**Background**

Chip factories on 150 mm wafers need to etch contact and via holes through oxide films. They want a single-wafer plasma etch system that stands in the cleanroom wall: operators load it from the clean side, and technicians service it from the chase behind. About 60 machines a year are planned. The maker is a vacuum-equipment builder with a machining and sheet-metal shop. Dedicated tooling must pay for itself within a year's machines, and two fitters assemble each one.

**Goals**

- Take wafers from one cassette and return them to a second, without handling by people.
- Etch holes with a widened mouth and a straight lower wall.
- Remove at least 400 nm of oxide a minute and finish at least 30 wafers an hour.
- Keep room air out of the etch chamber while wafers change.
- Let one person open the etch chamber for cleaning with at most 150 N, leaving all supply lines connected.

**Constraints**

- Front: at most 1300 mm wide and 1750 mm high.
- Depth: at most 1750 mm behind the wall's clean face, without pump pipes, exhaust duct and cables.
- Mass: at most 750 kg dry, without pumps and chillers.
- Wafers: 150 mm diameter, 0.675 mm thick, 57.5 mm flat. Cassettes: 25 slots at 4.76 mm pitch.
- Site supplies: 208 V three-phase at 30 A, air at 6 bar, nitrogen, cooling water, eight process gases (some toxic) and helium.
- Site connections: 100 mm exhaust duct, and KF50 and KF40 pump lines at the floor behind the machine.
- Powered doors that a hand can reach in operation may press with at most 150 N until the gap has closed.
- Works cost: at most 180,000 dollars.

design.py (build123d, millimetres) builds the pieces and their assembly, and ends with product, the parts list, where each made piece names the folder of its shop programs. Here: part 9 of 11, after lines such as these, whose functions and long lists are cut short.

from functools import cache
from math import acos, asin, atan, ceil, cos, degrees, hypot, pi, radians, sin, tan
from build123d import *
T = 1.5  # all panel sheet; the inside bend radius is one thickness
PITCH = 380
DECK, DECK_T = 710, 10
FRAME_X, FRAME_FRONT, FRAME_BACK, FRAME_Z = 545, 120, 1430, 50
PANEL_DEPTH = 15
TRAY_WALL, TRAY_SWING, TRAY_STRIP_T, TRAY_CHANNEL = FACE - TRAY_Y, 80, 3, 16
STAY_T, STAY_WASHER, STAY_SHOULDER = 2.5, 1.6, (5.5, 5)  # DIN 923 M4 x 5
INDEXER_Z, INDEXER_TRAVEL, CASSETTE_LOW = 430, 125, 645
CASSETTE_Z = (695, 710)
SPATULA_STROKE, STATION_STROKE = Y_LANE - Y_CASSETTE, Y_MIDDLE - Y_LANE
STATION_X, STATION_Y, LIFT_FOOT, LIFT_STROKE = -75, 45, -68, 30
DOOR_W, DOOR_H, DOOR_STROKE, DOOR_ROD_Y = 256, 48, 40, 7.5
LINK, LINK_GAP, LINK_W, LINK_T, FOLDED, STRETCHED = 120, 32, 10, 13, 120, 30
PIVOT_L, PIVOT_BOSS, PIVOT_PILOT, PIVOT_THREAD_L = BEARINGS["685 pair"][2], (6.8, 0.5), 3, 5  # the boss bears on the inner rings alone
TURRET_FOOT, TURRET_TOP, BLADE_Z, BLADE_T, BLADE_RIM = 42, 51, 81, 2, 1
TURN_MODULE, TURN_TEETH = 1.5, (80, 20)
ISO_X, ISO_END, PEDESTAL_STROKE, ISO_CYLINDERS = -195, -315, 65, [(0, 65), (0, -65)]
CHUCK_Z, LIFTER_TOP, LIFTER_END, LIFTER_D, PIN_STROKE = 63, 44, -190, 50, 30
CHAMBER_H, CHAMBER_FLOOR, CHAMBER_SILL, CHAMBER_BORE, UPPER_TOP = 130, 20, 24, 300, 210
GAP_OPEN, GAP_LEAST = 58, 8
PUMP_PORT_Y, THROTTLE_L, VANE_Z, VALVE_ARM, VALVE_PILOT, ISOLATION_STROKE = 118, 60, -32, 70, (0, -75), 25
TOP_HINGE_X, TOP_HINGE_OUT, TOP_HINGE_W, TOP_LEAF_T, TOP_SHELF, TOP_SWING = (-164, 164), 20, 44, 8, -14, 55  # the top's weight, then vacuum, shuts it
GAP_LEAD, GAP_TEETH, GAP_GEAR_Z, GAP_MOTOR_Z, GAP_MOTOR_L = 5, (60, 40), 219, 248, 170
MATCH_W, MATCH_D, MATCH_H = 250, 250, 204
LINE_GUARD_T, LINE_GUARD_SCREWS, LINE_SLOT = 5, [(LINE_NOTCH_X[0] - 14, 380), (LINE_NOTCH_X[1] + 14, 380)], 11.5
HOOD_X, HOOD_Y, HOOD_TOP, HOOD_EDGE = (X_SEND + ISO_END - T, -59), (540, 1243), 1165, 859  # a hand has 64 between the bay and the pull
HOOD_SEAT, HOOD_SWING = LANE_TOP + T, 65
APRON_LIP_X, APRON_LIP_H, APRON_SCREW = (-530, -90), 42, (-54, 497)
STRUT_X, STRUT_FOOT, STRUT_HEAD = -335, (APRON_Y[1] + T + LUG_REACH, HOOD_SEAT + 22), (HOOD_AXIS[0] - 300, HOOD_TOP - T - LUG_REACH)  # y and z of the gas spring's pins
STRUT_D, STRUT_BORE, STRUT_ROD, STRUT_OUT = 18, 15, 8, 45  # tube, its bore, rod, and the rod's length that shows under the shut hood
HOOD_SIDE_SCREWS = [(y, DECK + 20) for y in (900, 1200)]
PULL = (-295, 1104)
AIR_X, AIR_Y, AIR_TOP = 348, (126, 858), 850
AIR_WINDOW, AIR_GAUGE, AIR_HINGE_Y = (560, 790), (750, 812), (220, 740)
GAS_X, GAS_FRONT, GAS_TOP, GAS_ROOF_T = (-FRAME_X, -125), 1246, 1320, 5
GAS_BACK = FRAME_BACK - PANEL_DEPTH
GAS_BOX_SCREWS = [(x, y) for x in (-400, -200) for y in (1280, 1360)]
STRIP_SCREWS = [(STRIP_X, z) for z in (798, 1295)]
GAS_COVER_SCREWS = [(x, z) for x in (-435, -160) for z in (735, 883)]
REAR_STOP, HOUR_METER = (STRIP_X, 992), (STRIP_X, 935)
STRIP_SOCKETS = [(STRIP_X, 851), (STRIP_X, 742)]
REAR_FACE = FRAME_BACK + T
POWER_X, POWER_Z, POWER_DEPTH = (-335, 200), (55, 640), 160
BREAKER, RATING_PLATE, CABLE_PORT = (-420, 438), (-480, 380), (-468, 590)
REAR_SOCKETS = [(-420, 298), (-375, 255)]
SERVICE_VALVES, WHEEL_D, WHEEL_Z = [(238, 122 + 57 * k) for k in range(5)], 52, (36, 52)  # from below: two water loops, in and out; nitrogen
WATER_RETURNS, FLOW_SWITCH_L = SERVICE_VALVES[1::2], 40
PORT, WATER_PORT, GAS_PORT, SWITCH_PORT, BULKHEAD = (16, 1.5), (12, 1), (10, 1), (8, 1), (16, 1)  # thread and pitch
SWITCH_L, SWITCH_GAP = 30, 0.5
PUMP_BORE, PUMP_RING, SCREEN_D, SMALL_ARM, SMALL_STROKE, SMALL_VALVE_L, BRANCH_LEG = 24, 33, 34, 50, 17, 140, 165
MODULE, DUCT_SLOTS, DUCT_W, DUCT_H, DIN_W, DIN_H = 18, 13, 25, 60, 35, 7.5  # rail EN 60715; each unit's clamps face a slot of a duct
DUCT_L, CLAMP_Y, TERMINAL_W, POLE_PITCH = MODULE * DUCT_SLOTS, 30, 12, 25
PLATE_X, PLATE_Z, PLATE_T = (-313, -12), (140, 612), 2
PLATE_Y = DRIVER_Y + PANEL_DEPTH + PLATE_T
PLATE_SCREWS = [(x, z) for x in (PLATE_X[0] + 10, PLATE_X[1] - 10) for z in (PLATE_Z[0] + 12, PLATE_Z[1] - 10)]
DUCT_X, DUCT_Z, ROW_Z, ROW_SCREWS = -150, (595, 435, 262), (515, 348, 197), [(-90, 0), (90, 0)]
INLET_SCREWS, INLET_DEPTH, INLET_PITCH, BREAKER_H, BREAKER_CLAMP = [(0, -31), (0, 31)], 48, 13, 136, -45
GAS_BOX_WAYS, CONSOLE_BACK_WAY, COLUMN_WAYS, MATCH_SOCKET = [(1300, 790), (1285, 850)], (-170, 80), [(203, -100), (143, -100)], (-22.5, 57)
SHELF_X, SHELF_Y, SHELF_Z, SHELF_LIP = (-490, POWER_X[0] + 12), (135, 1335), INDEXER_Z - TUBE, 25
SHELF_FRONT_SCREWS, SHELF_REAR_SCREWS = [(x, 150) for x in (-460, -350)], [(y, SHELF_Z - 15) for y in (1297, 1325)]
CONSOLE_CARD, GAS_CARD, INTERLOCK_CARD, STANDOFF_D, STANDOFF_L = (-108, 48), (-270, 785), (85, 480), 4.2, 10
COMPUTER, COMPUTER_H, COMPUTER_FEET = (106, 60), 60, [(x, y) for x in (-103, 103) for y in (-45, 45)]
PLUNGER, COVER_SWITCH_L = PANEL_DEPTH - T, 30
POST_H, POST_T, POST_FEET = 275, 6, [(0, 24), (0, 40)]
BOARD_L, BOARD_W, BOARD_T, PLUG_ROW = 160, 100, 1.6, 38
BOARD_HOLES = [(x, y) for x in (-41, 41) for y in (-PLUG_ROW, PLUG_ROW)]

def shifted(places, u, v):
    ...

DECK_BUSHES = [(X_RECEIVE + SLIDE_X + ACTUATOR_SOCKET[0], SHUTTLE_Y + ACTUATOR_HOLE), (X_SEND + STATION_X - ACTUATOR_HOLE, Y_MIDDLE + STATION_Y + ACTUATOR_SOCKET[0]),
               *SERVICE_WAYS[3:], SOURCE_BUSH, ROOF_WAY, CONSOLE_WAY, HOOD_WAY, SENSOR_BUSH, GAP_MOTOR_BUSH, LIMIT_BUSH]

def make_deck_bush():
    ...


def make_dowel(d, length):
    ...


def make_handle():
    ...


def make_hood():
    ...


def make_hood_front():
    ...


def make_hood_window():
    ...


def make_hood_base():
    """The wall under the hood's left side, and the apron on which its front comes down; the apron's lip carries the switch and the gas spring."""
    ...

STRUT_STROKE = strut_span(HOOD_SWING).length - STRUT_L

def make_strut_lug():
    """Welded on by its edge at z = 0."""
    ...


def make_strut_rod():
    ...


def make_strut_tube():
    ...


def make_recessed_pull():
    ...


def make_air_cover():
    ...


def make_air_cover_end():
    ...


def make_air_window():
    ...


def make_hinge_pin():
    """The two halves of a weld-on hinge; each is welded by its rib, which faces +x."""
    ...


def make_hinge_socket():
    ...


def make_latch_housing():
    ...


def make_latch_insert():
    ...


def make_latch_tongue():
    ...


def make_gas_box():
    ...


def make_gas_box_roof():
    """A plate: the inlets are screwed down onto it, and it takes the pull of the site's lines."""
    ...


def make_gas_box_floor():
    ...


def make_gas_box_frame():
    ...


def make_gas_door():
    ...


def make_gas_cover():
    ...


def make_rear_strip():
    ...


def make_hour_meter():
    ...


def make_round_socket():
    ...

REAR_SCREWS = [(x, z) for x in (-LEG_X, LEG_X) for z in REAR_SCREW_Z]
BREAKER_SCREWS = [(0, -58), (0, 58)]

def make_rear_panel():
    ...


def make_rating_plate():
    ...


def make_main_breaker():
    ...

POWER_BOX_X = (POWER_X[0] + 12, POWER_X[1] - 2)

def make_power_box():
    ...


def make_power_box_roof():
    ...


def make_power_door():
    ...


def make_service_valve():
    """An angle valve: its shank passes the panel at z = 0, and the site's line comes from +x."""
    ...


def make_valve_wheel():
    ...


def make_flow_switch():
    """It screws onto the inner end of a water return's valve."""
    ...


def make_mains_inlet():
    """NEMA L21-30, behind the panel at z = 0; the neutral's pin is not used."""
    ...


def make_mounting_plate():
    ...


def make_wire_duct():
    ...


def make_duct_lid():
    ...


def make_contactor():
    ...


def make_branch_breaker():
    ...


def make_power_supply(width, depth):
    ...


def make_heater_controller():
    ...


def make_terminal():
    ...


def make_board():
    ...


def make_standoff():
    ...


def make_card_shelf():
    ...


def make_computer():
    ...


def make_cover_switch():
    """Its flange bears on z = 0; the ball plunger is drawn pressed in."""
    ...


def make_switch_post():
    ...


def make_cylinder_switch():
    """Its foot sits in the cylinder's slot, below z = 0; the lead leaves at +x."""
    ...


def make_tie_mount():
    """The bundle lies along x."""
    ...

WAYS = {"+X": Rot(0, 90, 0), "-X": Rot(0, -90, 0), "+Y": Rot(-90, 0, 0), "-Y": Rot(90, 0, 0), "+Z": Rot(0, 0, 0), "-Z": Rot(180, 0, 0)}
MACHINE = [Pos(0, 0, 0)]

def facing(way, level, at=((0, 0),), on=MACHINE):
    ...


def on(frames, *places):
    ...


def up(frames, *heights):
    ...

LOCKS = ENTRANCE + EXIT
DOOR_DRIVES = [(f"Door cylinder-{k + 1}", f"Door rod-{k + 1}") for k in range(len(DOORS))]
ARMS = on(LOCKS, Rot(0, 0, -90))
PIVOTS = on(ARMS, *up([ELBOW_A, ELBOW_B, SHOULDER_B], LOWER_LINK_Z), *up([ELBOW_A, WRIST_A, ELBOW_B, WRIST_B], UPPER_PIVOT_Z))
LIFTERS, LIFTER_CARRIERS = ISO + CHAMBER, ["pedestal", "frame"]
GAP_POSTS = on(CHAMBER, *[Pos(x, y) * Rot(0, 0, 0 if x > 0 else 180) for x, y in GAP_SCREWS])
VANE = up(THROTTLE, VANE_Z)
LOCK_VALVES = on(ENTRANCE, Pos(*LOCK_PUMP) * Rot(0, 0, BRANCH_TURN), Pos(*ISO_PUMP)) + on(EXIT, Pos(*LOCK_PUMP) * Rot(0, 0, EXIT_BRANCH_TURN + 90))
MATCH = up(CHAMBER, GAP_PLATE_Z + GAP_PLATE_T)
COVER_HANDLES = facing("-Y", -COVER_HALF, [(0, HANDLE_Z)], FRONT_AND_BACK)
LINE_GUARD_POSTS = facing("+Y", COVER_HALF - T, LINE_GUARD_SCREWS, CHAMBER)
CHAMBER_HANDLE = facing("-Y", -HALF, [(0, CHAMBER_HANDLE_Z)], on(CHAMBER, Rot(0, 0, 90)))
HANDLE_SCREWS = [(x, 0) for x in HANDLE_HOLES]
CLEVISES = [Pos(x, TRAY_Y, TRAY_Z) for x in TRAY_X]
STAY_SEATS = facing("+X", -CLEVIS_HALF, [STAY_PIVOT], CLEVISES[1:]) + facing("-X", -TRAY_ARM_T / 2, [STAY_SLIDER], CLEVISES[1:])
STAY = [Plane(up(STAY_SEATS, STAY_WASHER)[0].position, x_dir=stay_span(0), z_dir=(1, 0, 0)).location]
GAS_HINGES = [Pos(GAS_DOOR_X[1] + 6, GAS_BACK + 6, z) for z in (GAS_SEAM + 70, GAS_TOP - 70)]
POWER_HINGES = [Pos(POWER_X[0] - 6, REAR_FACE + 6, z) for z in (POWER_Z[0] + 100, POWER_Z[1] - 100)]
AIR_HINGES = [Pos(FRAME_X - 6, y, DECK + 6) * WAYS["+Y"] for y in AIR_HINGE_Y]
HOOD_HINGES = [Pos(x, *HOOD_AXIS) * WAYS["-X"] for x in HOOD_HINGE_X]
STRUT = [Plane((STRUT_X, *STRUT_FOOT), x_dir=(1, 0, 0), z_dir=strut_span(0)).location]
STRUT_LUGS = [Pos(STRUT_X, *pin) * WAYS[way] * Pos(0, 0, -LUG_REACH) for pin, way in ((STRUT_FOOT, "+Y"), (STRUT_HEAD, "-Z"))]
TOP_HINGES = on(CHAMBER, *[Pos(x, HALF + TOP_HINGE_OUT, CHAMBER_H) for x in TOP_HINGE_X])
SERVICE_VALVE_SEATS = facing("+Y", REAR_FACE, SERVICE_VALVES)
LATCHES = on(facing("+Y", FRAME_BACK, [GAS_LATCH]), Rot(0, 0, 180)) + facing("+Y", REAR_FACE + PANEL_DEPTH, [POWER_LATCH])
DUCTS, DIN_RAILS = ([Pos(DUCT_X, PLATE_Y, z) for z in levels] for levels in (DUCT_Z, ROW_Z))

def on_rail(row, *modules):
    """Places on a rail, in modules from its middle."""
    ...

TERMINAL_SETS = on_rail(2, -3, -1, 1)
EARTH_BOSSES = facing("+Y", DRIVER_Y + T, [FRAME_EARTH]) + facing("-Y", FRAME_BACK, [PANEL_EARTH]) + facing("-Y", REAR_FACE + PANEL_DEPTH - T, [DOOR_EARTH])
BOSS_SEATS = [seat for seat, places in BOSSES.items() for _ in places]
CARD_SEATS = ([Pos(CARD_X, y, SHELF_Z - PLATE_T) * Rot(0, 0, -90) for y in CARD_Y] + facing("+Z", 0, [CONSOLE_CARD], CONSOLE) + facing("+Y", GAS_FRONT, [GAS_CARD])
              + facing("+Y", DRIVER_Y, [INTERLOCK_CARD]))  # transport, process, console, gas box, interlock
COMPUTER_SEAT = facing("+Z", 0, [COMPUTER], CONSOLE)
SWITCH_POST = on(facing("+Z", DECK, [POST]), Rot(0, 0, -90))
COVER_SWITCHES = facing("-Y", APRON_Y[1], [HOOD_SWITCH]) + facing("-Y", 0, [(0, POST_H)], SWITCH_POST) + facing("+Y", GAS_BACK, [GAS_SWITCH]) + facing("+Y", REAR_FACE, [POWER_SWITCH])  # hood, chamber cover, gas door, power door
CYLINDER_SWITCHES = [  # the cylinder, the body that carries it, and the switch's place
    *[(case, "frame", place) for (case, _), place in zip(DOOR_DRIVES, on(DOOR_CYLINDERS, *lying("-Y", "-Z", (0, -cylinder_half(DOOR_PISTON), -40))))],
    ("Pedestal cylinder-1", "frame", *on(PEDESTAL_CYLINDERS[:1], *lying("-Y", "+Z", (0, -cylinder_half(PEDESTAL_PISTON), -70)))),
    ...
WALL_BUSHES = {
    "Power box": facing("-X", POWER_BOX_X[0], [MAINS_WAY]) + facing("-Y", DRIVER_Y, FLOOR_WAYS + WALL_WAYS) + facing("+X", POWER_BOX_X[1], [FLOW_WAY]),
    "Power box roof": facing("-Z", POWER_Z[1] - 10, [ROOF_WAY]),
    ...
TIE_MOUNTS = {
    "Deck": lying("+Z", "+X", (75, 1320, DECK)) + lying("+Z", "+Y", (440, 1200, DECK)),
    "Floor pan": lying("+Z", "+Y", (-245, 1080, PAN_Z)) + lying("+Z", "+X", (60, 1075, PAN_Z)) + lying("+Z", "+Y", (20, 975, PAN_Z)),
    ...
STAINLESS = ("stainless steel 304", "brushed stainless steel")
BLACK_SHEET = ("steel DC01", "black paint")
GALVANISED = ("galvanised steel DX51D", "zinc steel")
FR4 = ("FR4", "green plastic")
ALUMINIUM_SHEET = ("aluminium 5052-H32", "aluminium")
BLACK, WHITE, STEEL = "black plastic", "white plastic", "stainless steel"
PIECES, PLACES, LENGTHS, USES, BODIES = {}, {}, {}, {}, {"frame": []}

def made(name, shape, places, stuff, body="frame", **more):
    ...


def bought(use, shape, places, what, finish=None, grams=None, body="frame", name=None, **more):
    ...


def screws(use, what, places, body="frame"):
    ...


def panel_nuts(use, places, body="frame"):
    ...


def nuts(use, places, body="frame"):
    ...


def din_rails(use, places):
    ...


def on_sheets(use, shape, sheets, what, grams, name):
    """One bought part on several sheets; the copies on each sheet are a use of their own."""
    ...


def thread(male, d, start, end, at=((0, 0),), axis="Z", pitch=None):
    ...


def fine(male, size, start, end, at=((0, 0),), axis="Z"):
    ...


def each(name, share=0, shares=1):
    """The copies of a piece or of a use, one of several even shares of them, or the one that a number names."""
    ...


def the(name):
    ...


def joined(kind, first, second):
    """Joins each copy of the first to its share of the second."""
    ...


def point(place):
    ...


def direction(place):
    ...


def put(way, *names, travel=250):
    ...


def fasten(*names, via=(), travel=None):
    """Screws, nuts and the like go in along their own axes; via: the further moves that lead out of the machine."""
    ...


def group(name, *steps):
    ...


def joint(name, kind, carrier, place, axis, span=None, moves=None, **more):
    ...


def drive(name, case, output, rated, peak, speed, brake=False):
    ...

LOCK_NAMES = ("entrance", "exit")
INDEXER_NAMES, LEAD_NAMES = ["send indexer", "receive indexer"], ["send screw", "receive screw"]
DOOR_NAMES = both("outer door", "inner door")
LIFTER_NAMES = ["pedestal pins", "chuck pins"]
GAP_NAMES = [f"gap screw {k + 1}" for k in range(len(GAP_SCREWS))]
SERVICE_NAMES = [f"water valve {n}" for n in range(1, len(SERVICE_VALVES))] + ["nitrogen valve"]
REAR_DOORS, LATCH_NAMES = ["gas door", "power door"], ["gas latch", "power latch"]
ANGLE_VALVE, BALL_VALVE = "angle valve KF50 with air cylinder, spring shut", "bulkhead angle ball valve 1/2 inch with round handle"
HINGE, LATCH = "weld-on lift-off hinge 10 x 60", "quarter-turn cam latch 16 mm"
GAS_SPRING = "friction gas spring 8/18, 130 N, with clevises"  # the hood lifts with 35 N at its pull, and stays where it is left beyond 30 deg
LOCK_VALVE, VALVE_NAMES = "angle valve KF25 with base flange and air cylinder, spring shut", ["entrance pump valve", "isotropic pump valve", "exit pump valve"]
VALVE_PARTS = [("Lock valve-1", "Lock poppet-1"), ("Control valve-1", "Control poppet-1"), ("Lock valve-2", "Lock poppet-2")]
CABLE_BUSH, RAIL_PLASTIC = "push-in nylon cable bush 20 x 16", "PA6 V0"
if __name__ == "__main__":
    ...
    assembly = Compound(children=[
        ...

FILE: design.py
        *screws("Line guard screw", "ISO4762 M3x10", up(LINE_GUARD_POSTS, STANDOFF_L + LINE_GUARD_T), body="chamber top"),  # Cap screw M3x10
        *bought("Handle", make_handle(), COVER_HANDLES + CHAMBER_HANDLE, "bridge handle, 140 centres", BLACK, 70, body="chamber top"),  # Handle
        *screws("Handle screw", "ISO4762 M6x20", facing("+Z", 10, HANDLE_SCREWS, COVER_HANDLES + CHAMBER_HANDLE), body="chamber top"),  # Cap screw M6x20
        *nuts("Handle nut", facing("-Z", -T, HANDLE_SCREWS, COVER_HANDLES), body="chamber top"),  # Nut M6
        *made("Hood", make_hood(), MACHINE, STAINLESS, "hood"),  # Hood
        *made("Hood front", make_hood_front(), [Pos(0, HOOD_Y[0])], STAINLESS, "hood"),  # Hood front
        *made("Hood window", make_hood_window(), [Pos(HOOD_X[0] + T, 0)], ("acrylic", "#b4501e plastic"), "hood"),  # Hood window
        *bought("Recessed pull", make_recessed_pull(), facing("-Y", HOOD_Y[0], [PULL]), "snap-in recessed pull 126 x 42", BLACK, 25, "hood", material="ABS"),  # Recessed pull
        *made("Hood base", make_hood_base(), MACHINE, STAINLESS),  # Hood base
        *made("Strut lug", make_strut_lug(), STRUT_LUGS, STAINLESS, ["frame", "hood"]),  # Strut lug
        *bought("Strut pin", make_dowel(6, 20), facing("+X", STRUT_X - 10, [STRUT_FOOT, STRUT_HEAD]), "ISO2338 6x20", body=["frame", "hood"], name="Dowel 6x20"),  # Dowel 6x20
        *bought("Strut rod", make_strut_rod(), STRUT, GAS_SPRING, "chrome", 170, "strut"),  # Strut rod
        *bought("Strut tube", make_strut_tube(), STRUT, GAS_SPRING, "black paint", 240, "strut tube"),  # Strut tube
        *screws("Apron screw", "ISO7380 M5x10", facing("+Z", DECK + T, [APRON_SCREW])),  # Button screw M5x10
        *screws("Hood base screw", "ISO7380 M4x10", facing("-X", HOOD_X[0], HOOD_SIDE_SCREWS)),  # Button screw M4x10
        *made("Air cover", make_air_cover(), MACHINE, STAINLESS, "air cover"),  # Air cover
        *made("Air cover end", make_air_cover_end(), [Pos(0, AIR_Y[1])], STAINLESS, "air cover"),  # Air cover end
        *made("Air window", make_air_window(), [Pos(FRAME_X - 12 - T, *AIR_WINDOW)], ("acrylic", "clear"), "air cover"),  # Air window
        *bought("Hinge pin", make_hinge_pin(), on(GAS_HINGES + POWER_HINGES, Rot(0, 0, -90)) + on(AIR_HINGES + HOOD_HINGES, Rot(0, 0, 90)), HINGE, STEEL, 22, material="stainless steel 304"),  # Hinge pin
        *bought("Hinge socket", make_hinge_socket(), on(GAS_HINGES, Rot(0, 0, 180)) + POWER_HINGES + on(AIR_HINGES + HOOD_HINGES, Rot(0, 0, 180)), HINGE, STEEL, 16, REAR_DOORS + ["air cover", "hood"], material="stainless steel 304"),  # Hinge socket

        *made("Gas box", make_gas_box(), MACHINE, STAINLESS),  # Gas box
        *made("Gas box floor", make_gas_box_floor(), [Pos(0, 0, DECK)], STAINLESS),  # Gas box floor
        *made("Gas box roof", make_gas_box_roof(), [Pos(0, 0, GAS_TOP - GAS_ROOF_T)], STAINLESS),  # Gas box roof
        *made("Gas box frame", make_gas_box_frame(), [Pos(0, GAS_BACK)], STAINLESS),  # Gas box frame
        *screws("Gas box screw", "ISO4762 M5x12", facing("+Z", DECK + T, GAS_BOX_SCREWS)),  # Cap screw M5x12
        *made("Gas door", make_gas_door(), [Pos(0, FRAME_BACK)], STAINLESS, "gas door"),  # Gas door
        *made("Gas cover", make_gas_cover(), [Pos(0, FRAME_BACK)], STAINLESS),  # Gas cover
        *made("Rear strip", make_rear_strip(), [Pos(0, FRAME_BACK)], STAINLESS),  # Rear strip
        *screws("Gas cover screw", "ISO7380 M4x10", facing("+Y", FRAME_BACK, STRIP_SCREWS + GAS_COVER_SCREWS)),  # Button screw M4x10
        *bought("Hour meter", make_hour_meter(), facing("+Y", FRAME_BACK, [HOUR_METER]), "hour meter 24 V, 22 mm mount", BLACK, 40, threads=thread(True, 22, 0, -16, pitch=1)),  # Hour meter
        *bought("Round socket", make_round_socket(), facing("+Y", FRAME_BACK, STRIP_SOCKETS) + facing("+Y", REAR_FACE, REAR_SOCKETS) + facing("+Y", MATCH_D / 2, [MATCH_SOCKET], MATCH),
                "circular panel socket, 12 poles", "dark grey plastic", 45, 4 * ["frame"] + ["gap"], threads=thread(True, 22, 0, -16, pitch=1)),  # Round socket
        *made("Rear panel", make_rear_panel(), [Pos(0, FRAME_BACK)], BLACK_SHEET),  # Rear panel
        *screws("Rear panel screw", "ISO7380 M5x10", facing("+Y", REAR_FACE, REAR_SCREWS)),  # Button screw M5x10
        *made("Rating plate", make_rating_plate(), facing("+Y", REAR_FACE, [RATING_PLATE]), ALUMINIUM_SHEET),  # Rating plate
        *bought("Main breaker", make_main_breaker(), facing("+Y", FRAME_BACK, [BREAKER]), "three-pole circuit breaker 240 V 30 A, lockable", "grey plastic", 900, threads=thread(False, 4, 0, -10, BREAKER_SCREWS)),  # Main breaker
        *screws("Breaker screw", "ISO7380 M4x10", facing("+Y", REAR_FACE, shifted(BREAKER_SCREWS, *BREAKER))),  # Button screw M4x10
        *bought("Service valve", make_service_valve(), SERVICE_VALVE_SEATS, BALL_VALVE, STEEL, 300, material="stainless steel 316L", threads=thread(True, 22, 0, -20, pitch=1)),  # Service valve
        *bought("Valve wheel", make_valve_wheel(), SERVICE_VALVE_SEATS, BALL_VALVE, "#1e64b4 plastic", 25, SERVICE_NAMES),  # Valve wheel
        *bought("Flow switch", make_flow_switch(), facing("-Y", REAR_FACE - 20, WATER_RETURNS), "flow switch 7.6 l/min 24 V, M22x1 with seal", STEEL, 140, material="stainless steel 316L",
                threads=thread(False, 22, -12, 0, pitch=1)),  # Flow switch
        *made("Power box", make_power_box(), [Pos(0, FRAME_BACK)], BLACK_SHEET),  # Power box

        *made("Power box roof", make_power_box_roof(), [Pos(0, FRAME_BACK, POWER_Z[1] - 10)], BLACK_SHEET),  # Power box roof
        *made("Power door", make_power_door(), [Pos(0, REAR_FACE)], STAINLESS, "power door"),  # Power door
        *bought("Latch housing", make_latch_housing(), LATCHES, LATCH, "chrome", 20, REAR_DOORS, threads=thread(True, 16, 0, -16, pitch=1)),  # Latch housing
        *panel_nuts("Latch nut", facing("-Z", -T, on=LATCHES), REAR_DOORS),  # Panel nut M16x1
        *bought("Latch insert", make_latch_insert(), LATCHES, LATCH, "chrome", 10, LATCH_NAMES, threads=thread(False, 4, -PANEL_DEPTH - T - 2.5, -8)),  # Latch insert
        *made("Latch tongue", make_latch_tongue(), facing("-Z", -PANEL_DEPTH - T, on=LATCHES), STAINLESS, LATCH_NAMES),  # Latch tongue
        *screws("Latch screw", "ISO7380 M4x8", facing("-Z", -PANEL_DEPTH - T - 3, on=LATCHES), LATCH_NAMES),  # Button screw M4x8

        *bought("Mains inlet", make_mains_inlet(), facing("+Y", FRAME_BACK, [CABLE_PORT]), "flanged inlet NEMA L21-30, 208 V 30 A", BLACK, 160, threads=thread(False, 4, 0, -10, INLET_SCREWS)),  # Mains inlet
        *screws("Inlet screw", "ISO7380 M4x10", facing("+Y", REAR_FACE, shifted(INLET_SCREWS, *CABLE_PORT))),  # Button screw M4x10
        *screws("Earth stud", "ISO7380 M4x10", up(EARTH_BOSSES, PANEL_DEPTH - T), ["frame", "frame", "power door"]),  # Button screw M4x10
        *made("Mounting plate", make_mounting_plate(), [Pos(0, PLATE_Y)], GALVANISED),  # Mounting plate
        *screws("Plate screw", "ISO7380 M4x10", facing("+Y", PLATE_Y, PLATE_SCREWS)),  # Button screw M4x10
        *din_rails("DIN rail", DIN_RAILS),  # DIN rail
        *screws("Rail screw", "ISO7380 M4x8", facing("+Y", 1, ROW_SCREWS, DIN_RAILS)),  # Button screw M4x8
        *bought("Wire duct", make_wire_duct(), DUCTS, f"slotted wiring duct 25 x 60, {DUCT_L} long", "grey plastic", 50, material="PVC"),  # Wire duct
        *screws("Duct screw", "ISO7380 M4x8", facing("+Y", T, ROW_SCREWS, DUCTS)),  # Button screw M4x8
        *bought("Duct lid", make_duct_lid(), DUCTS, f"lid for wiring duct 25, {DUCT_L} long", "grey plastic", 16, material="PVC"),  # Duct lid
        *bought("Contactor", make_contactor(), on_rail(0, -4), "four-pole contactor 40 A with twin clamps, coil 24 V 4 W", "dark grey plastic", 400, material=RAIL_PLASTIC),  # Contactor
        *bought("Generator breaker", make_branch_breaker(), on_rail(0, -1, 1), "two-pole circuit breaker C16, 240 V 16 A, twin clamps", WHITE, 240, material=RAIL_PLASTIC),  # Generator breaker
        *bought("Small breaker", make_branch_breaker(), on_rail(0, 3, 5) + on_rail(1, -5), "two-pole circuit breaker C6, 240 V 6 A, twin clamps", WHITE, 240, material=RAIL_PLASTIC),  # Small breaker
        *bought("Control supply", make_power_supply(5 * MODULE, 125), on_rail(1, -1), "rail power supply, 208 V to 24 V 12 A", "light grey plastic", 1100, material=RAIL_PLASTIC),  # Control supply
        *bought("Instrument supply", make_power_supply(3 * MODULE, 100), on_rail(1, 4), "rail power supply, 208 V to 15 V 4 A", "light grey plastic", 400, material=RAIL_PLASTIC),  # Instrument supply
        *bought("Temperature controller", make_heater_controller(), on_rail(2, -5), "rail temperature controller with solid-state relay 208 V 5 A, type K input, RS-485", BLACK, 220, material=RAIL_PLASTIC),  # Temperature controller
        *bought("Terminal", make_terminal(), on(TERMINAL_SETS[:2], Pos(-TERMINAL_W, 0), Pos(0, 0)), "rail terminal 10 mm2", "grey plastic", 25, material=RAIL_PLASTIC),  # Terminal
        *bought("Earth terminal", make_terminal(), on(TERMINAL_SETS, Pos(TERMINAL_W, 0)) + on(TERMINAL_SETS[2:], Pos(-TERMINAL_W, 0), Pos(0, 0)),
                "rail earth terminal 10 mm2 with twin clamps, its foot bonded to the rail", "#7fb539 plastic", 40, material=RAIL_PLASTIC),  # Earth terminal

        *made("Card shelf", make_card_shelf(), [Pos(0, 0, SHELF_Z)], GALVANISED),  # Card shelf
        *screws("Shelf front screw", "ISO7380 M5x10", facing("-Z", SHELF_Z - PLATE_T, SHELF_FRONT_SCREWS)),  # Button screw M5x10
        *screws("Shelf rear screw", "TAPPING 4.2x9.5", facing("+X", POWER_BOX_X[0] + T, SHELF_REAR_SCREWS)),  # Tapping screw 4.2x9.5
        *bought("Standoff", make_standoff(), facing("+Z", 0, BOARD_HOLES, CARD_SEATS) + facing("+Z", 0, COMPUTER_FEET, COMPUTER_SEAT), f"STANDOFF M3x{STANDOFF_L}"),  # Standoff
        *bought("Line guard standoff", make_standoff(), LINE_GUARD_POSTS, f"STANDOFF M3x{STANDOFF_L}", name="Standoff", body="chamber top"),  # Standoff
        *made("IO board", make_board(), up(CARD_SEATS[:4], STANDOFF_L), FR4),  # IO board
        *made("Interlock board", make_board(), up(CARD_SEATS[4:], STANDOFF_L), FR4),  # Interlock board
        *bought("Computer", make_computer(), up(COMPUTER_SEAT, STANDOFF_L), "fanless computer 24 V 30 W with RS-485 and a 12 V outlet", "dark grey paint", 1500),  # Computer
        *screws("Board screw", "ISO7380 M3x8", facing("+Z", STANDOFF_L + BOARD_T, BOARD_HOLES, CARD_SEATS) + facing("+Z", STANDOFF_L + 2, COMPUTER_FEET, COMPUTER_SEAT)),  # Button screw M3x8
        *made("Switch post", make_switch_post(), SWITCH_POST, ALUMINIUM_SHEET),  # Switch post
        *screws("Switch post screw", "ISO4762 M5x12", facing("+Z", POST_T, POST_FEET, SWITCH_POST)),  # Cap screw M5x12
        *bought("Cover switch", make_cover_switch(), COVER_SWITCHES, "interlock switch with ball plunger, M16x1, 24 V 2 A", BLACK, 25, threads=fine(True, BULKHEAD, 0, -14)),  # Cover switch
        *panel_nuts("Cover switch nut", [facing("-Z", -wall, on=[seat])[0] for seat, wall in zip(COVER_SWITCHES, (T, POST_T, T, T))]),  # Panel nut M16x1
        *bought("Cylinder switch", make_cylinder_switch(), [place for *_, place in CYLINDER_SWITCHES], "magnetic cylinder switch with two set points and slot clamp, 24 V", BLACK, 8,
                [body for _, body, _ in CYLINDER_SWITCHES]),  # Cylinder switch
        *on_sheets("bush", make_deck_bush(), WALL_BUSHES, CABLE_BUSH, 2, "Deck bush"),  # Deck bush
        *on_sheets("mount", make_tie_mount(), TIE_MOUNTS, "self-adhesive cable tie mount 19 x 19", 1, "Tie mount"),  # Tie mount
    ])

    def bosses(piece):
        return [copy for copy, seat in zip(each("Panel boss"), BOSS_SEATS) if seat in each(piece)]

    front_legs, rear_legs, indexer_rail = each("Leg", 0, 2), each("Leg", 1, 2), "Cross rail-6"
    welds = [
        (["Side rail-1", "Side rail-2", "Side rail-3", "Side rail-4"], front_legs), ("Side rail", rear_legs), (front_legs, "Cross rail-1"), (front_legs, indexer_rail),
        (["Side rail-1", "Side rail-3"], "Cross rail-2"), (["Side rail-2", "Side rail-4"], "Cross rail-3"), (rear_legs, "Cross rail-4"), (rear_legs, "Cross rail-5"),
        ("Foot plate", "Leg"), (["Cross rail-1", "Cross rail-2", "Cross rail-4", "Side rail-1", "Side rail-3"], "Floor pan"),
        (["Side rail-2", "Side rail-4", "Cross rail-3", "Cross rail-5"], "Deck"), ("Power box", "Floor pan"), ("Power box roof", "Power box"),
        ("Lacing bar", indexer_rail), ("Lacing bar", "Power box"), ("Lacing riser", "Lacing bar"), ("Lacing riser", "Deck"),
        ("Panel boss", BOSS_SEATS),
        ("Jamb", "Head"), ("Strap", "Jamb"), ("Jamb", "Panel rail-1"), ("Jamb", "Panel rail-2"), ("Jamb", "Kick strip"),
        ("Reveal", "Fascia"), ("Reveal", "Sill"), ("Control column", "Sill"), ("Control column", "Reveal-2"),
        ("Left tray arm", "Tray"), ("Right tray arm", "Tray"), ("Tray clevis", "Tray strip"), ("Bay back", "Bay liner"), ("Bay header", "Bay liner"), ("Bay floor", "Bay liner"),
        ("Chamber cover back", "Chamber cover"), ("Chamber cover side", "Chamber cover"), ("Chamber cover side", "Chamber cover back"), ("Hood front", "Hood"), ("Air cover end", "Air cover"),
        (each("Manifold stub")[:2], "Isotropic manifold"), (each("Manifold stub")[2:], "Main manifold"), ("Gas box floor", "Gas box"), ("Gas box roof", "Gas box"), ("Gas box frame", "Gas box"),
        ("Hinge pin", ["Gas box frame-1", "Rear panel-1", "Deck-1", "Gas box-1"]), ("Hinge socket", ["Gas door-1", "Power door-1", "Air cover-1", "Hood-1"]), ("Strut lug", ["Hood base-1", "Hood-1"]),
        ("KF50 flange", ["Pump elbow-1", "Chamber foreline-1"]), ("KF40 flange", ["Lock stub-1", "Lock foreline-1", "Lock foreline-1", "Header outlet-1", "Lock stub-1"]), ("Lock stub", "Rear panel"), ("Exhaust collar", "Rear panel"),
        *[(name, "Lock header") for name in ("Header cap", "Header pad", "Header outlet", "Branch bellows-1", "Branch bellows-3")], ("KF25 flange", ["Lock branch-1", "Branch bellows-2", "Exit branch-1"]),
        ("Branch bellows", ["Lock branch-1", "Isotropic branch-1", "Exit branch-1"]), ("Isotropic branch", "Pump elbow"),
        ("Exhaust end-1", "Deck"), ("Exhaust run", "Exhaust end-1"), ("Exhaust drop", "Exhaust run"), ("Exhaust end-2", "Exhaust drop"),
        ("Lifter bellows", "Bellows flange"),  # the bellows' other end is welded to its cap, and moves with it
        ("Main gas tube", "Main manifold"), ("Source gas tube", "Isotropic manifold"), (each("Tube gland")[:3], ["Main gas tube-1", "Source gas tube-1", "Helium tube-1"]), ("Female gland-1", "Helium tube"),  # orbital
    ]
    presses = [
        ("Tray pin", "Tray clevis"), ("Pump plug", "Round socket-2"), ("Keyboard plug", "Keyboard socket"), ("Ball bush", "Indexer carriage"), ("Turret seal", ["Entrance lock-1", "Exit lock-1"]),
        ("Turret outer ring", "Arm housing"), ("Turret inner ring", "Turret"), ("Reach outer ring", "Turret"), ("Reach inner ring", "Reach shaft"),
        ("Pivot outer ring", [name for k in (0, 1) for name in [f"Drive link-{k + 1}"] + [link for link in each("Arm link", k, 2) for _ in (0, 1)]]),
        ("Drive link", "Reach shaft"),
        ("Strut pin", "Strut lug"), ("Gap outer ring", "Upper chamber"), ("Gap inner ring", "Gap screw"),
        ("Deck bush", len(DECK_BUSHES) * ["Deck-1"] + ["Deck-1", "Gas box-1"]), (each("Deck bush")[-2:-1], "Gas box floor"), ("Reach seal", "Turret"), ("Line guard standoff", "Chamber cover back"),
        *[(f"{sheet} bush", sheet) for sheet in WALL_BUSHES], ("Standoff", [f"{sheet}-1" for sheet in ("Card shelf", "Card shelf", "Console case", "Gas box", "Power box", "Console case")]),
        ("Stem O-ring", "Pedestal bush"), ("Contact O-ring", "Lower electrode"), ("Source O-ring", ["Isotropic chamber-1", "Source cap-1"]), ("Housing O-ring", "Upper chamber"),  # each is larger than its groove
        ("Rod O-ring", [*2 * ["Entrance lock-1"], *2 * ["Exit lock-1"], "Throttle body-1"]), ("Port O-ring", ["Lower chamber-1", "Entrance lid-1", "Upper electrode-1", *2 * ["Lower electrode-1"]]),  # likewise
        ("Valve O-ring", [case for case, _ in VALVE_PARTS]), ("Passage O-ring", "Entrance lock"), ("Bellows O-ring", "Bellows flange"), ("Throttle O-ring", "Throttle body"), ("Chamber O-ring", "Lower chamber"), ("Bush O-ring", "Pedestal bush"), ("Tube O-ring", ["Pedestal-1", "Lower electrode-1"]),  # snug
    ]
    bonds = [("Tray mat", "Tray"), ("Left bay window", "Bay back"), ("Right bay window", "Bay back"), ("Hood window", "Hood"), ("Air window", "Air cover"),
             ("Rating plate", "Rear panel"), ("Window filter", "Window frame"), ("Door pad", "Lock door"), *[(f"{sheet} mount", sheet) for sheet in TIE_MOUNTS],
             ("Transformer winding", "Transformer core"),  # varnish
             ("Electrostatic chuck", "Lower electrode cap"),  # a heat-conducting elastomer, which gives as cap and ceramic grow apart
             ("Source electrode", "Source tube")]  # heat-conducting silicone, 0.2 thick
    resting = [("Keyboard", "Tray mat"), ("Mouse", "Tray mat"), ("Cassette", "Cassette platform"), ("Wafer", "Cassette"), ("Pedestal O-ring", "Pedestal"), ("Edge ring", "Lower electrode cap"),
               ("Port screen", ["Entrance lock-1", "Exit lock-1"])]
    brazes = [("Lower electrode cap", "Lower electrode"), ("Upper electrode lid", "Upper electrode")]
    clamps = [("KF50 clamp", ["Throttle body-1", "Isolation valve-1", "KF50 flange-2"]), ("KF50 clamp", ["Isolation valve-1", "KF50 flange-1", "KF50 flange-3"]),
              ("KF40 clamp", ["KF40 flange-1", "KF40 flange-4"]), ("KF40 clamp", ["KF40 flange-2", "KF40 flange-5"]), ("KF25 clamp", [case for case, _ in VALVE_PARTS]), ("KF25 clamp", "KF25 flange"),
              ("KF16 clamp", "Gauge nipple"), ("KF16 clamp", "Manometer"), ("Exhaust duct", "Exhaust collar"), ("Cylinder switch", [cylinder for cylinder, *_ in CYLINDER_SWITCHES])]
    rail_rows = [["Contactor-1", *each("Generator breaker"), "Small breaker-1", "Small breaker-2"], ["Small breaker-3", "Control supply-1", "Instrument supply-1"],
                 ["Temperature controller-1", *each("Terminal"), *each("Earth terminal")]]
    snaps = [("Recessed pull", "Hood front"), ("Duct lid", "Wire duct"), ("Stepper driver", "Driver rail"), ("Gap driver", "Driver rail-2"), *zip(rail_rows, each("DIN rail"))]
    joins = [j for kind, pairs in (("weld", welds), ("braze", brazes), ("press", presses), ("glue", bonds), ("rests", resting), ("clamp", clamps),
                                 ("snap", snaps), ("overmould", [("Door seal", "Lock door")]), ("linked", [("Series coil", "Coil former")])) for pair in pairs for j in joined(kind, *pair)]

    joints, loops, couples, drives, stops = [], [], [], [], []
    for k, (name, lead, z) in enumerate(zip(INDEXER_NAMES, LEAD_NAMES, CASSETTE_Z)):
        n, low = k + 1, CASSETTE_LOW - z
        joints += [joint(name, "slide", "frame", PLACES[f"Ball bush-{2 * n}"], "+Z", [low, low + INDEXER_TRAVEL]), joint(lead, "hinge", "frame", PLACES[f"Indexer motor-{n}"], "+Z")]
        couples.append({"follows": lead, "drive": name, "ratio": -180, "between": [f"Indexer screw-{n}", f"Indexer nut-{n}"], "unit": True})
        drives.append(drive(name, f"Indexer motor-{n}", f"Indexer screw-{n}", 300, 370, 20))
        stops += [{"joint": name, "at": at, "between": [f"Indexer carriage-{n}", f"Indexer {end}-{n}"]} for at, end in ((low, "base"), (low + INDEXER_TRAVEL, "bridge"))]

    def cylinder(name, carrier, case, output, axis, span, newtons, speed):
        """A slide that ends where its cylinder or actuator does."""
        joints.append(joint(name, "slide", carrier, PLACES[output], axis, span))
        drives.append(drive(name, case, output, newtons, newtons, speed))
        stops.extend({"joint": name, "at": at, "between": [output, case]} for at in span)

    cylinder("shuttle", "frame", "Shuttle actuator-1", "Shuttle saddle-1", "+X", [0, PITCH], 40, 300)
    cylinder("spatula", "shuttle", "Air slide-1", "Air slide table-1", "-Y", [0, SPATULA_STROKE], 35, 200)
    cylinder("station", "frame", "Station actuator-1", "Station saddle-1", "-Y", [0, STATION_STROKE], 40, 300)
    cylinder("aligner lift", "station", "Lift cylinder-1", "Lift plate-1", "+Z", [0, LIFT_STROKE], 55, 60)
    cylinder("pedestal", "frame", "Pedestal cylinder-1", "Pedestal rod-1", "+Z", [0, PEDESTAL_STROKE], 1740, 40)  # with its twin, less a tenth for their seals
    cylinder("isolation valve", "frame", "Isolation valve-1", "Isolation poppet-1", "-Z", [0, ISOLATION_STROKE], 600, 50)
    for name, parts in zip(VALVE_NAMES, VALVE_PARTS):
        cylinder(name, "frame", *parts, "-Z", [0, SMALL_STROKE], 250, 50)
    for k, name in enumerate(DOOR_NAMES):
        cylinder(name, "frame", *DOOR_DRIVES[k], "-Z", [0, DOOR_STROKE], 980, 80)
    for k, name in enumerate(LIFTER_NAMES):
        cylinder(name, LIFTER_CARRIERS[k], f"Pin cylinder-{k + 1}", f"Pin rod-{k + 1}", "+Z", [0, PIN_STROKE], 150, 40)

    for k, (lock, arm) in enumerate(zip(LOCK_NAMES, ARMS)):
        n, pivots = k + 1, up(PIVOTS[7 * k:7 * k + 7], PIVOT_L / 2)
        joints += [
            joint(f"{lock} turn", "hinge", "frame", arm, "+Z", [-90, 90 - 90 * k], f"{lock} turret"),
            joint(f"{lock} pinion", "hinge", "frame", PLACES[f"Turn motor-{n}"], "+Z"),
            joint(f"{lock} reach", "hinge", f"{lock} turret", arm * Pos(0, 0, TURRET_TOP - 2.5), "-Z", [0, FOLDED - STRETCHED], f"{lock} drive link", after={f"{lock} outer door": DOOR_STROKE}),
            joint(f"{lock} elbow", "hinge", f"{lock} drive link", pivots[0], "+Z"),
            joint(f"{lock} idler link", "hinge", f"{lock} elbow", pivots[1], "+Z"),
            joint(f"{lock} fore link", "hinge", f"{lock} elbow", pivots[3], "+Z"),
            joint(f"{lock} blade", "hinge", f"{lock} fore link", pivots[4], "+Z"),
            joint(f"{lock} guide link", "hinge", f"{lock} elbow", pivots[5], "+Z"),
        ]
        loops += [{"between": [f"{lock} {a}", f"{lock} {b}"], "at": point(pivots[p]), "axis": [0, 0, 1]} for a, b, p in (("idler link", "turret", 2), ("guide link", "blade", 6))]
        couples += [
            {"follows": f"{lock} pinion", "drive": f"{lock} turn", "ratio": -TURN_TEETH[0] / TURN_TEETH[1], "between": [f"Turn pinion-{n}", f"Turret gear-{n}"]},
            {"follows": f"{lock} fore link", "drive": f"{lock} idler link", "ratio": -1, "between": [f"Upper elbow gear-{n}", f"Lower elbow gear-{n}"]},
        ]
        drives += [drive(f"{lock} turn", f"Turn motor-{n}", f"Turn motor shaft-{n}", 1.4, 1.5, 90), drive(f"{lock} reach", f"Reach motor-{n}", f"Reach motor shaft-{n}", 2, 2, 60)]

    joints += [
        joint("aligner", "hinge", "aligner lift", PLACES["Aligner motor-1"], "+Z"),
        joint("throttle", "hinge", "frame", VANE[0], "+X", [0, 90]),
        joint("chamber top", "hinge", "frame", TOP_HINGES[0], "-X", [0, TOP_SWING], holds_by=["Top hinge leaf-1", "Top hinge base-1"]),
        joint("gap", "slide", "chamber top", PLACES["Electrode housing-1"], "-Z", [0, GAP_OPEN - GAP_LEAST]),
        *[joint(name, "hinge", "chamber top", post * Pos(0, 0, UPPER_TOP - 8), "+Z") for name, post in zip(GAP_NAMES, GAP_POSTS)],
        joint("gap pinion", "hinge", "chamber top", PLACES["Gap motor-1"], "+Z"),
        joint("tray", "hinge", "frame", CLEVISES[0], "-X", [0, TRAY_SWING], holds_by=["Disc spring-2", "Tray stay-1"]),
        joint("tray stay", "hinge", "frame", STAY[0], "+X"),
        joint("hood", "hinge", "frame", HOOD_HINGES[0], "-X", [0, HOOD_SWING]),
        joint("strut", "hinge", "frame", STRUT[0], "+X"),
        {**joint("strut tube", "slide", "strut", STRUT[0] * Pos(0, 0, STRUT_OUT + 10), "+Z", [0, round(STRUT_STROKE, 1)]), "axis": direction(STRUT[0])},
        joint("air cover", "hinge", "frame", AIR_HINGES[0], "+Y", [0, 90], holds_by="hand"),
        joint("gas door", "hinge", "frame", GAS_HINGES[0], "-Z", [0, 90], holds_by="hand", lifts_off=True, after={"gas latch": 90}),
        joint("power door", "hinge", "frame", POWER_HINGES[0], "+Z", [0, 117], holds_by="hand", lifts_off=True, after={"power latch": 90}),
        *[joint(name, "hinge", "frame", seat * Pos(0, 0, WHEEL_Z[0] + 6), "-Y", [0, 90], holds_by=[f"Valve wheel-{k + 1}", f"Service valve-{k + 1}"]) for k, (name, seat) in enumerate(zip(SERVICE_NAMES, SERVICE_VALVE_SEATS))],
        *[joint(name, "hinge", door, place, "+Y", holds_by=[f"Latch insert-{k + 1}", f"Latch housing-{k + 1}"]) for k, (name, door, place) in enumerate(zip(LATCH_NAMES, REAR_DOORS, LATCHES))],
    ]
    loops.append({"between": ["strut tube", "hood"], "at": [STRUT_X, *STRUT_HEAD], "axis": [1, 0, 0]})
    loops.append({"between": ["tray stay", "tray"], "type": "slot", "at": point(up(STAY_SEATS, STAY_WASHER + STAY_T / 2)[1]), "axis": [1, 0, 0], "along": direction(STAY[0] * WAYS["+X"])})
    couples += [
        {"follows": GAP_NAMES[0], "drive": "gap", "ratio": 360 / GAP_LEAD, "between": ["Gap screw-1", "Gap nut-1"], "unit": True},
        *[{"follows": name, "drive": GAP_NAMES[0], "between": [f"Sprocket-{k + 2}", "Sprocket-1"], "belt": "Gap chain-1"} for k, name in enumerate(GAP_NAMES[1:])],
        {"follows": "gap pinion", "drive": GAP_NAMES[0], "ratio": -GAP_TEETH[0] / GAP_TEETH[1], "between": ["Gap pinion-1", "Gap gear-1"]},
    ]
    drives += [
        drive("aligner", "Aligner motor-1", "Aligner shaft-1", 0.05, 0.06, 360),
        drive("throttle", "Throttle motor-1", "Throttle motor shaft-1", 0.5, 0.6, 90),
        drive("gap", "Gap motor-1", "Gap motor shaft-1", 6000, 9000, 5, brake=True),  # 4 Nm x 1.5 on a lead of 5, at 80%; vacuum pulls with 4900 N
    ]
    stops += [
        {"joint": "gap", "at": 0, "between": ["Gap nut-1", "Gap stop-1"]}, {"joint": "gap", "at": GAP_OPEN - GAP_LEAST, "between": ["Gap nut-1", "Sprocket-1"]},
        {"joint": "tray", "at": 0, "between": ["Left tray arm-1", "Tray clevis-1"]}, {"joint": "tray", "at": TRAY_SWING, "between": ["Stay screw-2", "Tray stay-1"]},
        {"joint": "hood", "at": 0, "between": ["Hood front-1", "Hood base-1"]}, {"joint": "hood", "at": HOOD_SWING, "between": ["Strut tube-1", "Strut rod-1"]},
        {"joint": "chamber top", "at": 0, "between": ["Upper chamber-1", "Lower chamber-1"]}, {"joint": "chamber top", "at": TOP_SWING, "between": ["Top hinge leaf-1", "Top hinge base-1"]},
        {"joint": "air cover", "at": 0, "between": ["Air cover end-1", "Deck-1"]},
        {"joint": "gas door", "at": 0, "between": ["Gas door-1", "Gas box frame-1"]}, {"joint": "power door", "at": 0, "between": ["Power door-1", "Rear panel-1"]},
    ]

    def stack(way, *names):
        return [put(way, name) for name in names]

    def tucked(*names):
        """O-rings that are folded into a groove in a bore."""
        return {"put": [n for name in names for n in each(name)], "in_place": "threaded"}

    def led(name, *moves):
        """A piece or group that comes in round corners; the moves lead from its place outward."""
        return {"put": [name] if name[0] == "@" else each(name), "path": [list(move) for move in moves]}

    def switch_steps(n):
        return [{"put": [f"Position switch-{n}"], "from": direction(PLACES[the(f"Switch nut-{n}")]), "travel": SWITCH_L}, {**fasten(f"Switch nut-{n}")[0], "travel": SWITCH_L}]

    def ringed(name, n):
        """A stud with its O-ring rolled over the thread."""
        return group(name, put("+Z", name), tucked(f"Port O-ring-{n}"))

    def indexer_steps(k):
        own = lambda *names: [n for name in names for n in each(name, k, 2)]
        return [
            group(f"carriage {k}", put("+Z", *own("Indexer carriage")), put("+Z", *own("Ball bush")), put("+Z", *own("Indexer column")), *fasten(*own("Column screw")),
                  put("-Z", *own("Indexer nut")), *fasten(*own("Indexer nut screw"))),
            group(f"indexer {k}", put("+Z", *own("Indexer base")), put("-Z", *own("Indexer motor", "Indexer screw")), *fasten(*own("Indexer motor screw")), *switch_steps(1 + k),
                  put("+Z", *own("Guide rod")), *fasten(*own("Rod foot screw")), put("+Z", f"@carriage {k}"), put("+Z", *own("Indexer bridge")), *fasten(*own("Rod head screw"))),
            group(f"platform {k}", put("+Z", *own("Cassette platform")), *switch_steps(3 + k)),
            {"put": [f"@indexer {k}"], "path": [[0, 0, 60], [0, -250, 0]]}, *fasten(*own("Indexer bolt")), put("+Z", f"@platform {k}"), *fasten(*own("Platform screw")),
        ]

    def lifter_groups(k, *tube):
        own = lambda *names: [n for name in names for n in each(name, k, 2)]
        return [
            group(f"bellows {k}", *stack("+Z", *own("Bellows flange", "Lifter bellows", "Bellows cap", "Bellows O-ring"))),
            group(f"spider {k}", put("+Z", *own("Lifter spider")), put("+Z", *own("Lift pin"))),
            group(f"lifter {k}", *tube, put("+Z", f"@spider {k}")),
        ]

    def lifter_steps(k, *more):
        """The tube is screwed home round the loose spider, whose pins stand in their holes. The welded bellows then turns as a whole into the spider, and last the cylinder clamps its flange."""
        own = lambda *names: [n for name in names for n in each(name, k, 2)]
        return [*stack("-Z", f"@lifter {k}", f"@bellows {k}", *more), put("-Z", *own("Pin cylinder", "Pin rod")), *fasten(*own("Pin cylinder screw"), f"Cylinder switch-{7 + k}")]

    def lock_steps(k, body, *more):
        own = lambda *names: [n for name in names for n in each(name, k, 2)]
        bearing = lambda way, name, *which: put(way, *[own(f"{name} {ring} ring")[n] for n in which for ring in ("outer", "inner")])
        idler, fore, guide = own("Arm link")
        return [
            group(f"fore link {k}", put("+Z", fore), bearing("+Z", "Pivot", 3, 4), put("-Z", *own("Upper elbow gear")), *fasten(*own("Upper gear screw"))),
            group(f"arm {k}", put("+Z", idler), bearing("+Z", "Pivot", 1, 2), put("+Z", *own("Lower elbow gear")), *fasten(*own("Lower gear screw")), put("-Z", *own("Elbow plate")),
                  put("+Z", *own("Drive link")), bearing("+Z", "Pivot", 0), put("+Z", *own("Elbow spacer")), put("+Z", f"@fore link {k}"), put("+Z", guide), bearing("+Z", "Pivot", 5, 6), *fasten(*own("Elbow pin")),
                  put("+Z", *own("Wrist plate")), *fasten(*own("Wrist pin")[1:]), put("-Z", *own("Blade"), travel=6), *fasten(*own("Blade screw"))),
            group(f"arm housing {k}", put("+Z", *own("Arm housing")), bearing("+Z", "Turret", 0), bearing("-Z", "Turret", 1)),
            group(f"turn motor {k}", put("+Z", *own("Arm motor plate")), put("+Z", *own("Turn motor", "Turn motor shaft")), *fasten(*own("Turn motor screw")),
                  put("-Z", *own("Turn pinion")), *fasten(*own("Pinion set screw")), *switch_steps(5 + k)),
            *[group(door, put("+Z", door), {"put": [seal], "from": direction(PLACES[seal]), "travel": 10}, {"put": [pad], "from": direction(PLACES[pad] * WAYS["-Y"]), "travel": 10})
              for door, seal, pad in zip(own("Lock door"), own("Door seal"), own("Door pad"))],
            group(f"lock {k}", put("+Z", body), put("-Z", *own("Turret seal")), put("-Z", f"@arm housing {k}"), *fasten(*own("Arm housing screw")),
                  put("-Z", f"@turn motor {k}"), *fasten(*own("Motor plate screw")), *stack("+Z", *own("Turret", "Reach seal")), bearing("+Z", "Reach", 0), bearing("-Z", "Reach", 1),
                  put("-Z", *own("Reach shaft")), put("-Z", *own("Turret gear")), *fasten(*own("Turret set screw")), put("-Z", *own("Reach motor", "Reach motor shaft")),
                  *fasten(*own("Reach motor screw", "Reach set screw")), *switch_steps(7 + k), put("-Z", *own("Vent valve", "Lock gauge", "Relief valve")), put("+Z", *own("Port screen")),
                  put("+Z", f"@arm {k}"), *fasten(own("Wrist pin")[0], travel=60), *fasten(*own("Link set screw"), via=[[0, 0, 100]], travel=100),
                  *[{"put": [f"@{door}"], "from": direction(PLACES[door] * WAYS["-Y"]), "travel": 30} for door in own("Lock door")],
                  {"put": own("Door guide"), "from": direction(LOCKS[k] * WAYS["-Y"]), "travel": 30}, *fasten(*own("Door guide screw")),
                  put("-Z", *each("Rod O-ring")[2 * k:2 * k + 2]), put("-Z", *own("Door spacer")), put("-Z", *own("Door stem")),
                  put("-Z", *DOOR_DRIVES[2 * k], *DOOR_DRIVES[2 * k + 1]), *fasten(*own("Door cylinder screw")), *more),
            put("+Z", f"@lock {k}"),
        ]

    def clamp_steps(*halves, via=(), lift=45):
        return [{"put": [half], "path": [[lift * v for v in direction(PLACES[half] * WAYS["+Y"])], *via]} for half in halves]

    def along_valve(n, length):
        return [length * v for v in direction(LOCK_VALVES[n - 1] * WAYS["+X"])]

    def valve_steps(n, *way_in):
        return [group(f"lock valve {n}", put("+Z", *VALVE_PARTS[n - 1]), *fasten(f"Valve O-ring-{n}", f"KF25 ring-{n}")), led(f"@lock valve {n}", *way_in),
                *fasten(*each("Lock valve bolt", n - 1, 3), via=[[0, 0, -170]])]

    def branch_steps(n, branch, *way_in):
        """The far end is welded in place."""
        return [group(branch, put("+Z", branch), put(("-Z", "-X", "+Y")[n - 1], f"Branch bellows-{n}"), {"put": [f"KF25 flange-{n}"], "path": [along_valve(n, -6)]}), led(f"@{branch}", *way_in)]

    def control_steps(way, buttons, keys, stop):
        caps = [n for n in PLACES if n.rpartition("-")[0] in ("Green cap", "Blue cap", "White cap", "Red cap") and any(point(PLACES[n]) == point(PLACES[b]) for b in buttons)]
        return [put(way, *buttons, *caps), put(way, *each("Key switch", keys, 2), *each("Switch key", keys, 2)), *stack(way, f"Stop plate-{stop}", f"Stop guard-{stop}", f"Stop button-{stop}")]

    def card_steps(k, card):
        """The standoffs are pressed in from the far side of the sheet."""
        standoffs = each("Standoff", k, 6)
        return [{"put": standoffs, "from": direction(PLACES[standoffs[0]] * WAYS["-Z"]), "travel": STANDOFF_L + 2}, {**fasten(card)[0], "travel": 200}, *fasten(*each("Board screw", k, 6))]

    def cover_switch_steps(n, *way_in):
        nut = the(f"Cover switch nut-{n}")
        return [*fasten(f"Cover switch-{n}"), led(nut, [COVER_SWITCH_L * v for v in direction(PLACES[nut])], *way_in)]

    def door_steps(k, door, *more):
        return group(REAR_DOORS[k], put("+Y", door), *more, put(("+X", "-X")[k], *each("Hinge socket", k, 4)), put("+Y", f"Latch housing-{k + 1}", f"Latch insert-{k + 1}"), *fasten(f"Latch nut-{k + 1}"))

    small_nuts, large_nuts, bushes = each("Small panel nut"), each("Large panel nut"), each("Deck bush")
    under_deck = [[0, 0, -310], [1000, 0, 0]]
    through_gas_box = [[0, -25, 0], [120, 0, 0], [0, 0, -290], [0, 200, 0]]
    order = [
        put("+Z", "Cross rail-1"), put("+Z", *front_legs), put("+Z", indexer_rail), put("+Y", "Side rail"), put("+Y", "Cross rail-2", "Cross rail-3"), put("+Y", "Floor pan"), put("+Y", *rear_legs), put("+Y", "Cross rail-4", "Cross rail-5"),
        put("-Z", "Foot plate"), group("power box", put("+Y", "Power box"), put("+Y", *bosses("Power box")), card_steps(4, "Interlock board")[0]),
        *stack("+Y", "@power box", "Power box roof"), put("-X", "Lacing bar", travel=550), *stack("+Z", "Lacing riser", "Deck"), *fasten(*bosses("Side rail")), put("+Z", *each("Hinge pin", 2, 4)),
        put("+Z", "Exhaust end-1"), led("Exhaust run", (0, 0, -1), (0, -110, 0), (0, 0, -70), (900, 0, 0)),
        put("-Z", "Levelling foot"), put("+Z", *bushes[:-2]), put("+X", "Main generator"), put("-X", "Isotropic generator"), *fasten("Generator screw", "RF plug-5", "RF plug-6"),
        *fasten("Power box bush", "Power box roof bush", "Power box mount", "Floor pan mount", "Deck mount", "Cross rail-6 mount"), *indexer_steps(0), *indexer_steps(1),

        put("+Z", "Shuttle actuator", "Shuttle saddle"), put("+Z", "Station actuator", "Station saddle"), *fasten("Actuator screw"),
        put("+Z", "Air slide", "Air slide table"), *fasten("Air slide screw", "Cylinder switch-10"), put("+Z", "Spatula riser"), *fasten("Riser screw"), put("+Z", "Spatula"), *fasten("Spatula screw"),
        group("aligner", put("+Z", "Station bracket"), put("+Z", "Lift cylinder", "Lift plate"), *fasten("Lift cylinder screw", "Cylinder switch-9"), put("+Z", "Aligner motor", "Aligner shaft"),
              *fasten("Aligner motor screw"), put("+Z", "Aligner chuck"), *fasten("Aligner set screw")),
        put("+Z", "@aligner"), *fasten("Station screw"), put("+Z", "Flat sensor"), *fasten("Sensor screw"),

        *lifter_groups(0, *stack("+Z", "Pedestal stem")), group("pedestal bush", put("+Z", "Pedestal bush"), tucked("Stem O-ring", "Bush O-ring")),
        group("pedestal", put("+Z", "Pedestal"), put("-Z", "Pedestal heater", "Tube O-ring-1"), *fasten("Heater screw")),
        *lock_steps(0, "Entrance lock", *stack("-Z", "Heater gland", "@pedestal bush"), *fasten("Pedestal bush screw"), put("-Z", "Pedestal cylinder", "Pedestal rod"),
                    *fasten("Pedestal cylinder screw"), *fasten("Cylinder switch-5", via=[[0, 0, -150]], travel=6), *stack("+Z", "@pedestal", "Pedestal O-ring"), *lifter_steps(0, "Pedestal yoke"), *fasten("Yoke screw")),
        *lock_steps(1, "Exit lock"),
        *lifter_groups(1, put("+Z", "Lifter tube")), ringed("Water post-1", 4), ringed("Water post-2", 5),
        *[group(f"contact {n}", put("+Z", f"Chuck contact-{n}"), tucked(f"Contact O-ring-{n}")) for n in (1, 2)],
        group("lower electrode", *stack("+Z", "Lower electrode", "Lower electrode cap")),
        group("feed shield", put("+Z", "Feed shield"), *fasten("RF jack-3"), put("+Z", "Bulkhead nut-7")), ringed("Gauge nipple-1", 1),
        group("chamber", *stack("+Z", "Lower chamber", "Lower O-ring-1", "Lower insulator", "Lower O-ring-2", "@lower electrode"), *fasten(*each("Insulating bush", 0, 2)), *fasten(*each("Electrode bolt", 0, 2)),
              *stack("+Z", "Electrostatic chuck", "Edge ring"), *stack("-Z", "@Water post-1", "@Water post-2"), *stack("-Z", "@contact 1", "@contact 2"), put("-Z", "RF rod", "Tube O-ring-2"), put("-Z", "@feed shield"), *fasten("Feed shield screw"),
              *lifter_steps(1), *stack("-Z", "@Gauge nipple-1", "Helium dump valve"), *fasten("Gas union-1", "Gas union-3", "Window seal-1", "Window seal-2", "Slit seal"),
              *stack("+X", "Window pane-1", "Window seal-3", "Window frame-1", "Window filter-1"), *stack("+Y", "Window pane-2", "Window seal-4", "Window frame-2", "Window filter-2"),
              *fasten("Window screw"), put("+Y", "Endpoint detector"), *fasten("Detector screw")),
        {"put": ["@chamber"], "path": [[3, 3, 0], [0, 0, 300]]},
        *[step for screw, (x, y) in zip(each("Joint screw"), ((0, -30), (0, 30), (30, 0), (-30, 0))) for step in fasten(screw, via=[[x, y, 0], [0, 0, 200]], travel=21)], *fasten("Module bolt", via=under_deck),
        *fasten("Cylinder switch-1", "Cylinder switch-3", "Cylinder switch-11", "Cylinder switch-12", via=[[0, 0, -90], [-600, 0, 0]]), *fasten("Cylinder switch-2", "Cylinder switch-4", via=[[0, 0, -228], [1000, 0, 0]]),
        *fasten("Door valve", via=[[-600, 0, 0]], travel=40), *fasten("Cylinder switch-6", via=[[-300, 0, 0]]),
        *stack("+Z", "Entrance lid seal", "Passage O-ring", "Exit lid seal", "Entrance lid", "Exit lid", "Wafer sensor"),
        *fasten("Lid screw", "Exit lid screw", "Wafer sensor screw", "Port plug", "Entrance lid mount", "Exit lid mount"),
        *stack("+Z", "Isotropic O-ring", "Isotropic baffle", "Isotropic chamber"), *fasten("Isotropic screw"), tucked("Source O-ring-1"),
        *stack("+Z", "Source chassis", "Source tube", "Source electrode-1", "Source electrode-2"),
        put("+X", "Source rod", travel=110), led("Isotropic match", (15, 0, 0), (0, 0, 300)), *fasten("Return screw", "Isotropic match screw", "RF plug-4"),
        group("source shield", put("+Z", "Source shield"), put("-Y", "Source fan"), *fasten("Source fan screw")), group("source cap", put("+Z", "Source cap"), tucked("Source O-ring-2")),
        *stack("+Z", "Source post", "@source shield", "@source cap"), *fasten("Source cap screw", "Gas elbow-3", "Source cut-out", "Source shield mount"),
        ringed("Gauge nipple-2", 2), *stack("+Z", "@Gauge nipple-2", "KF16 ring-2", "Manometer-2"), *clamp_steps("KF16 clamp-3", "KF16 clamp-4"),
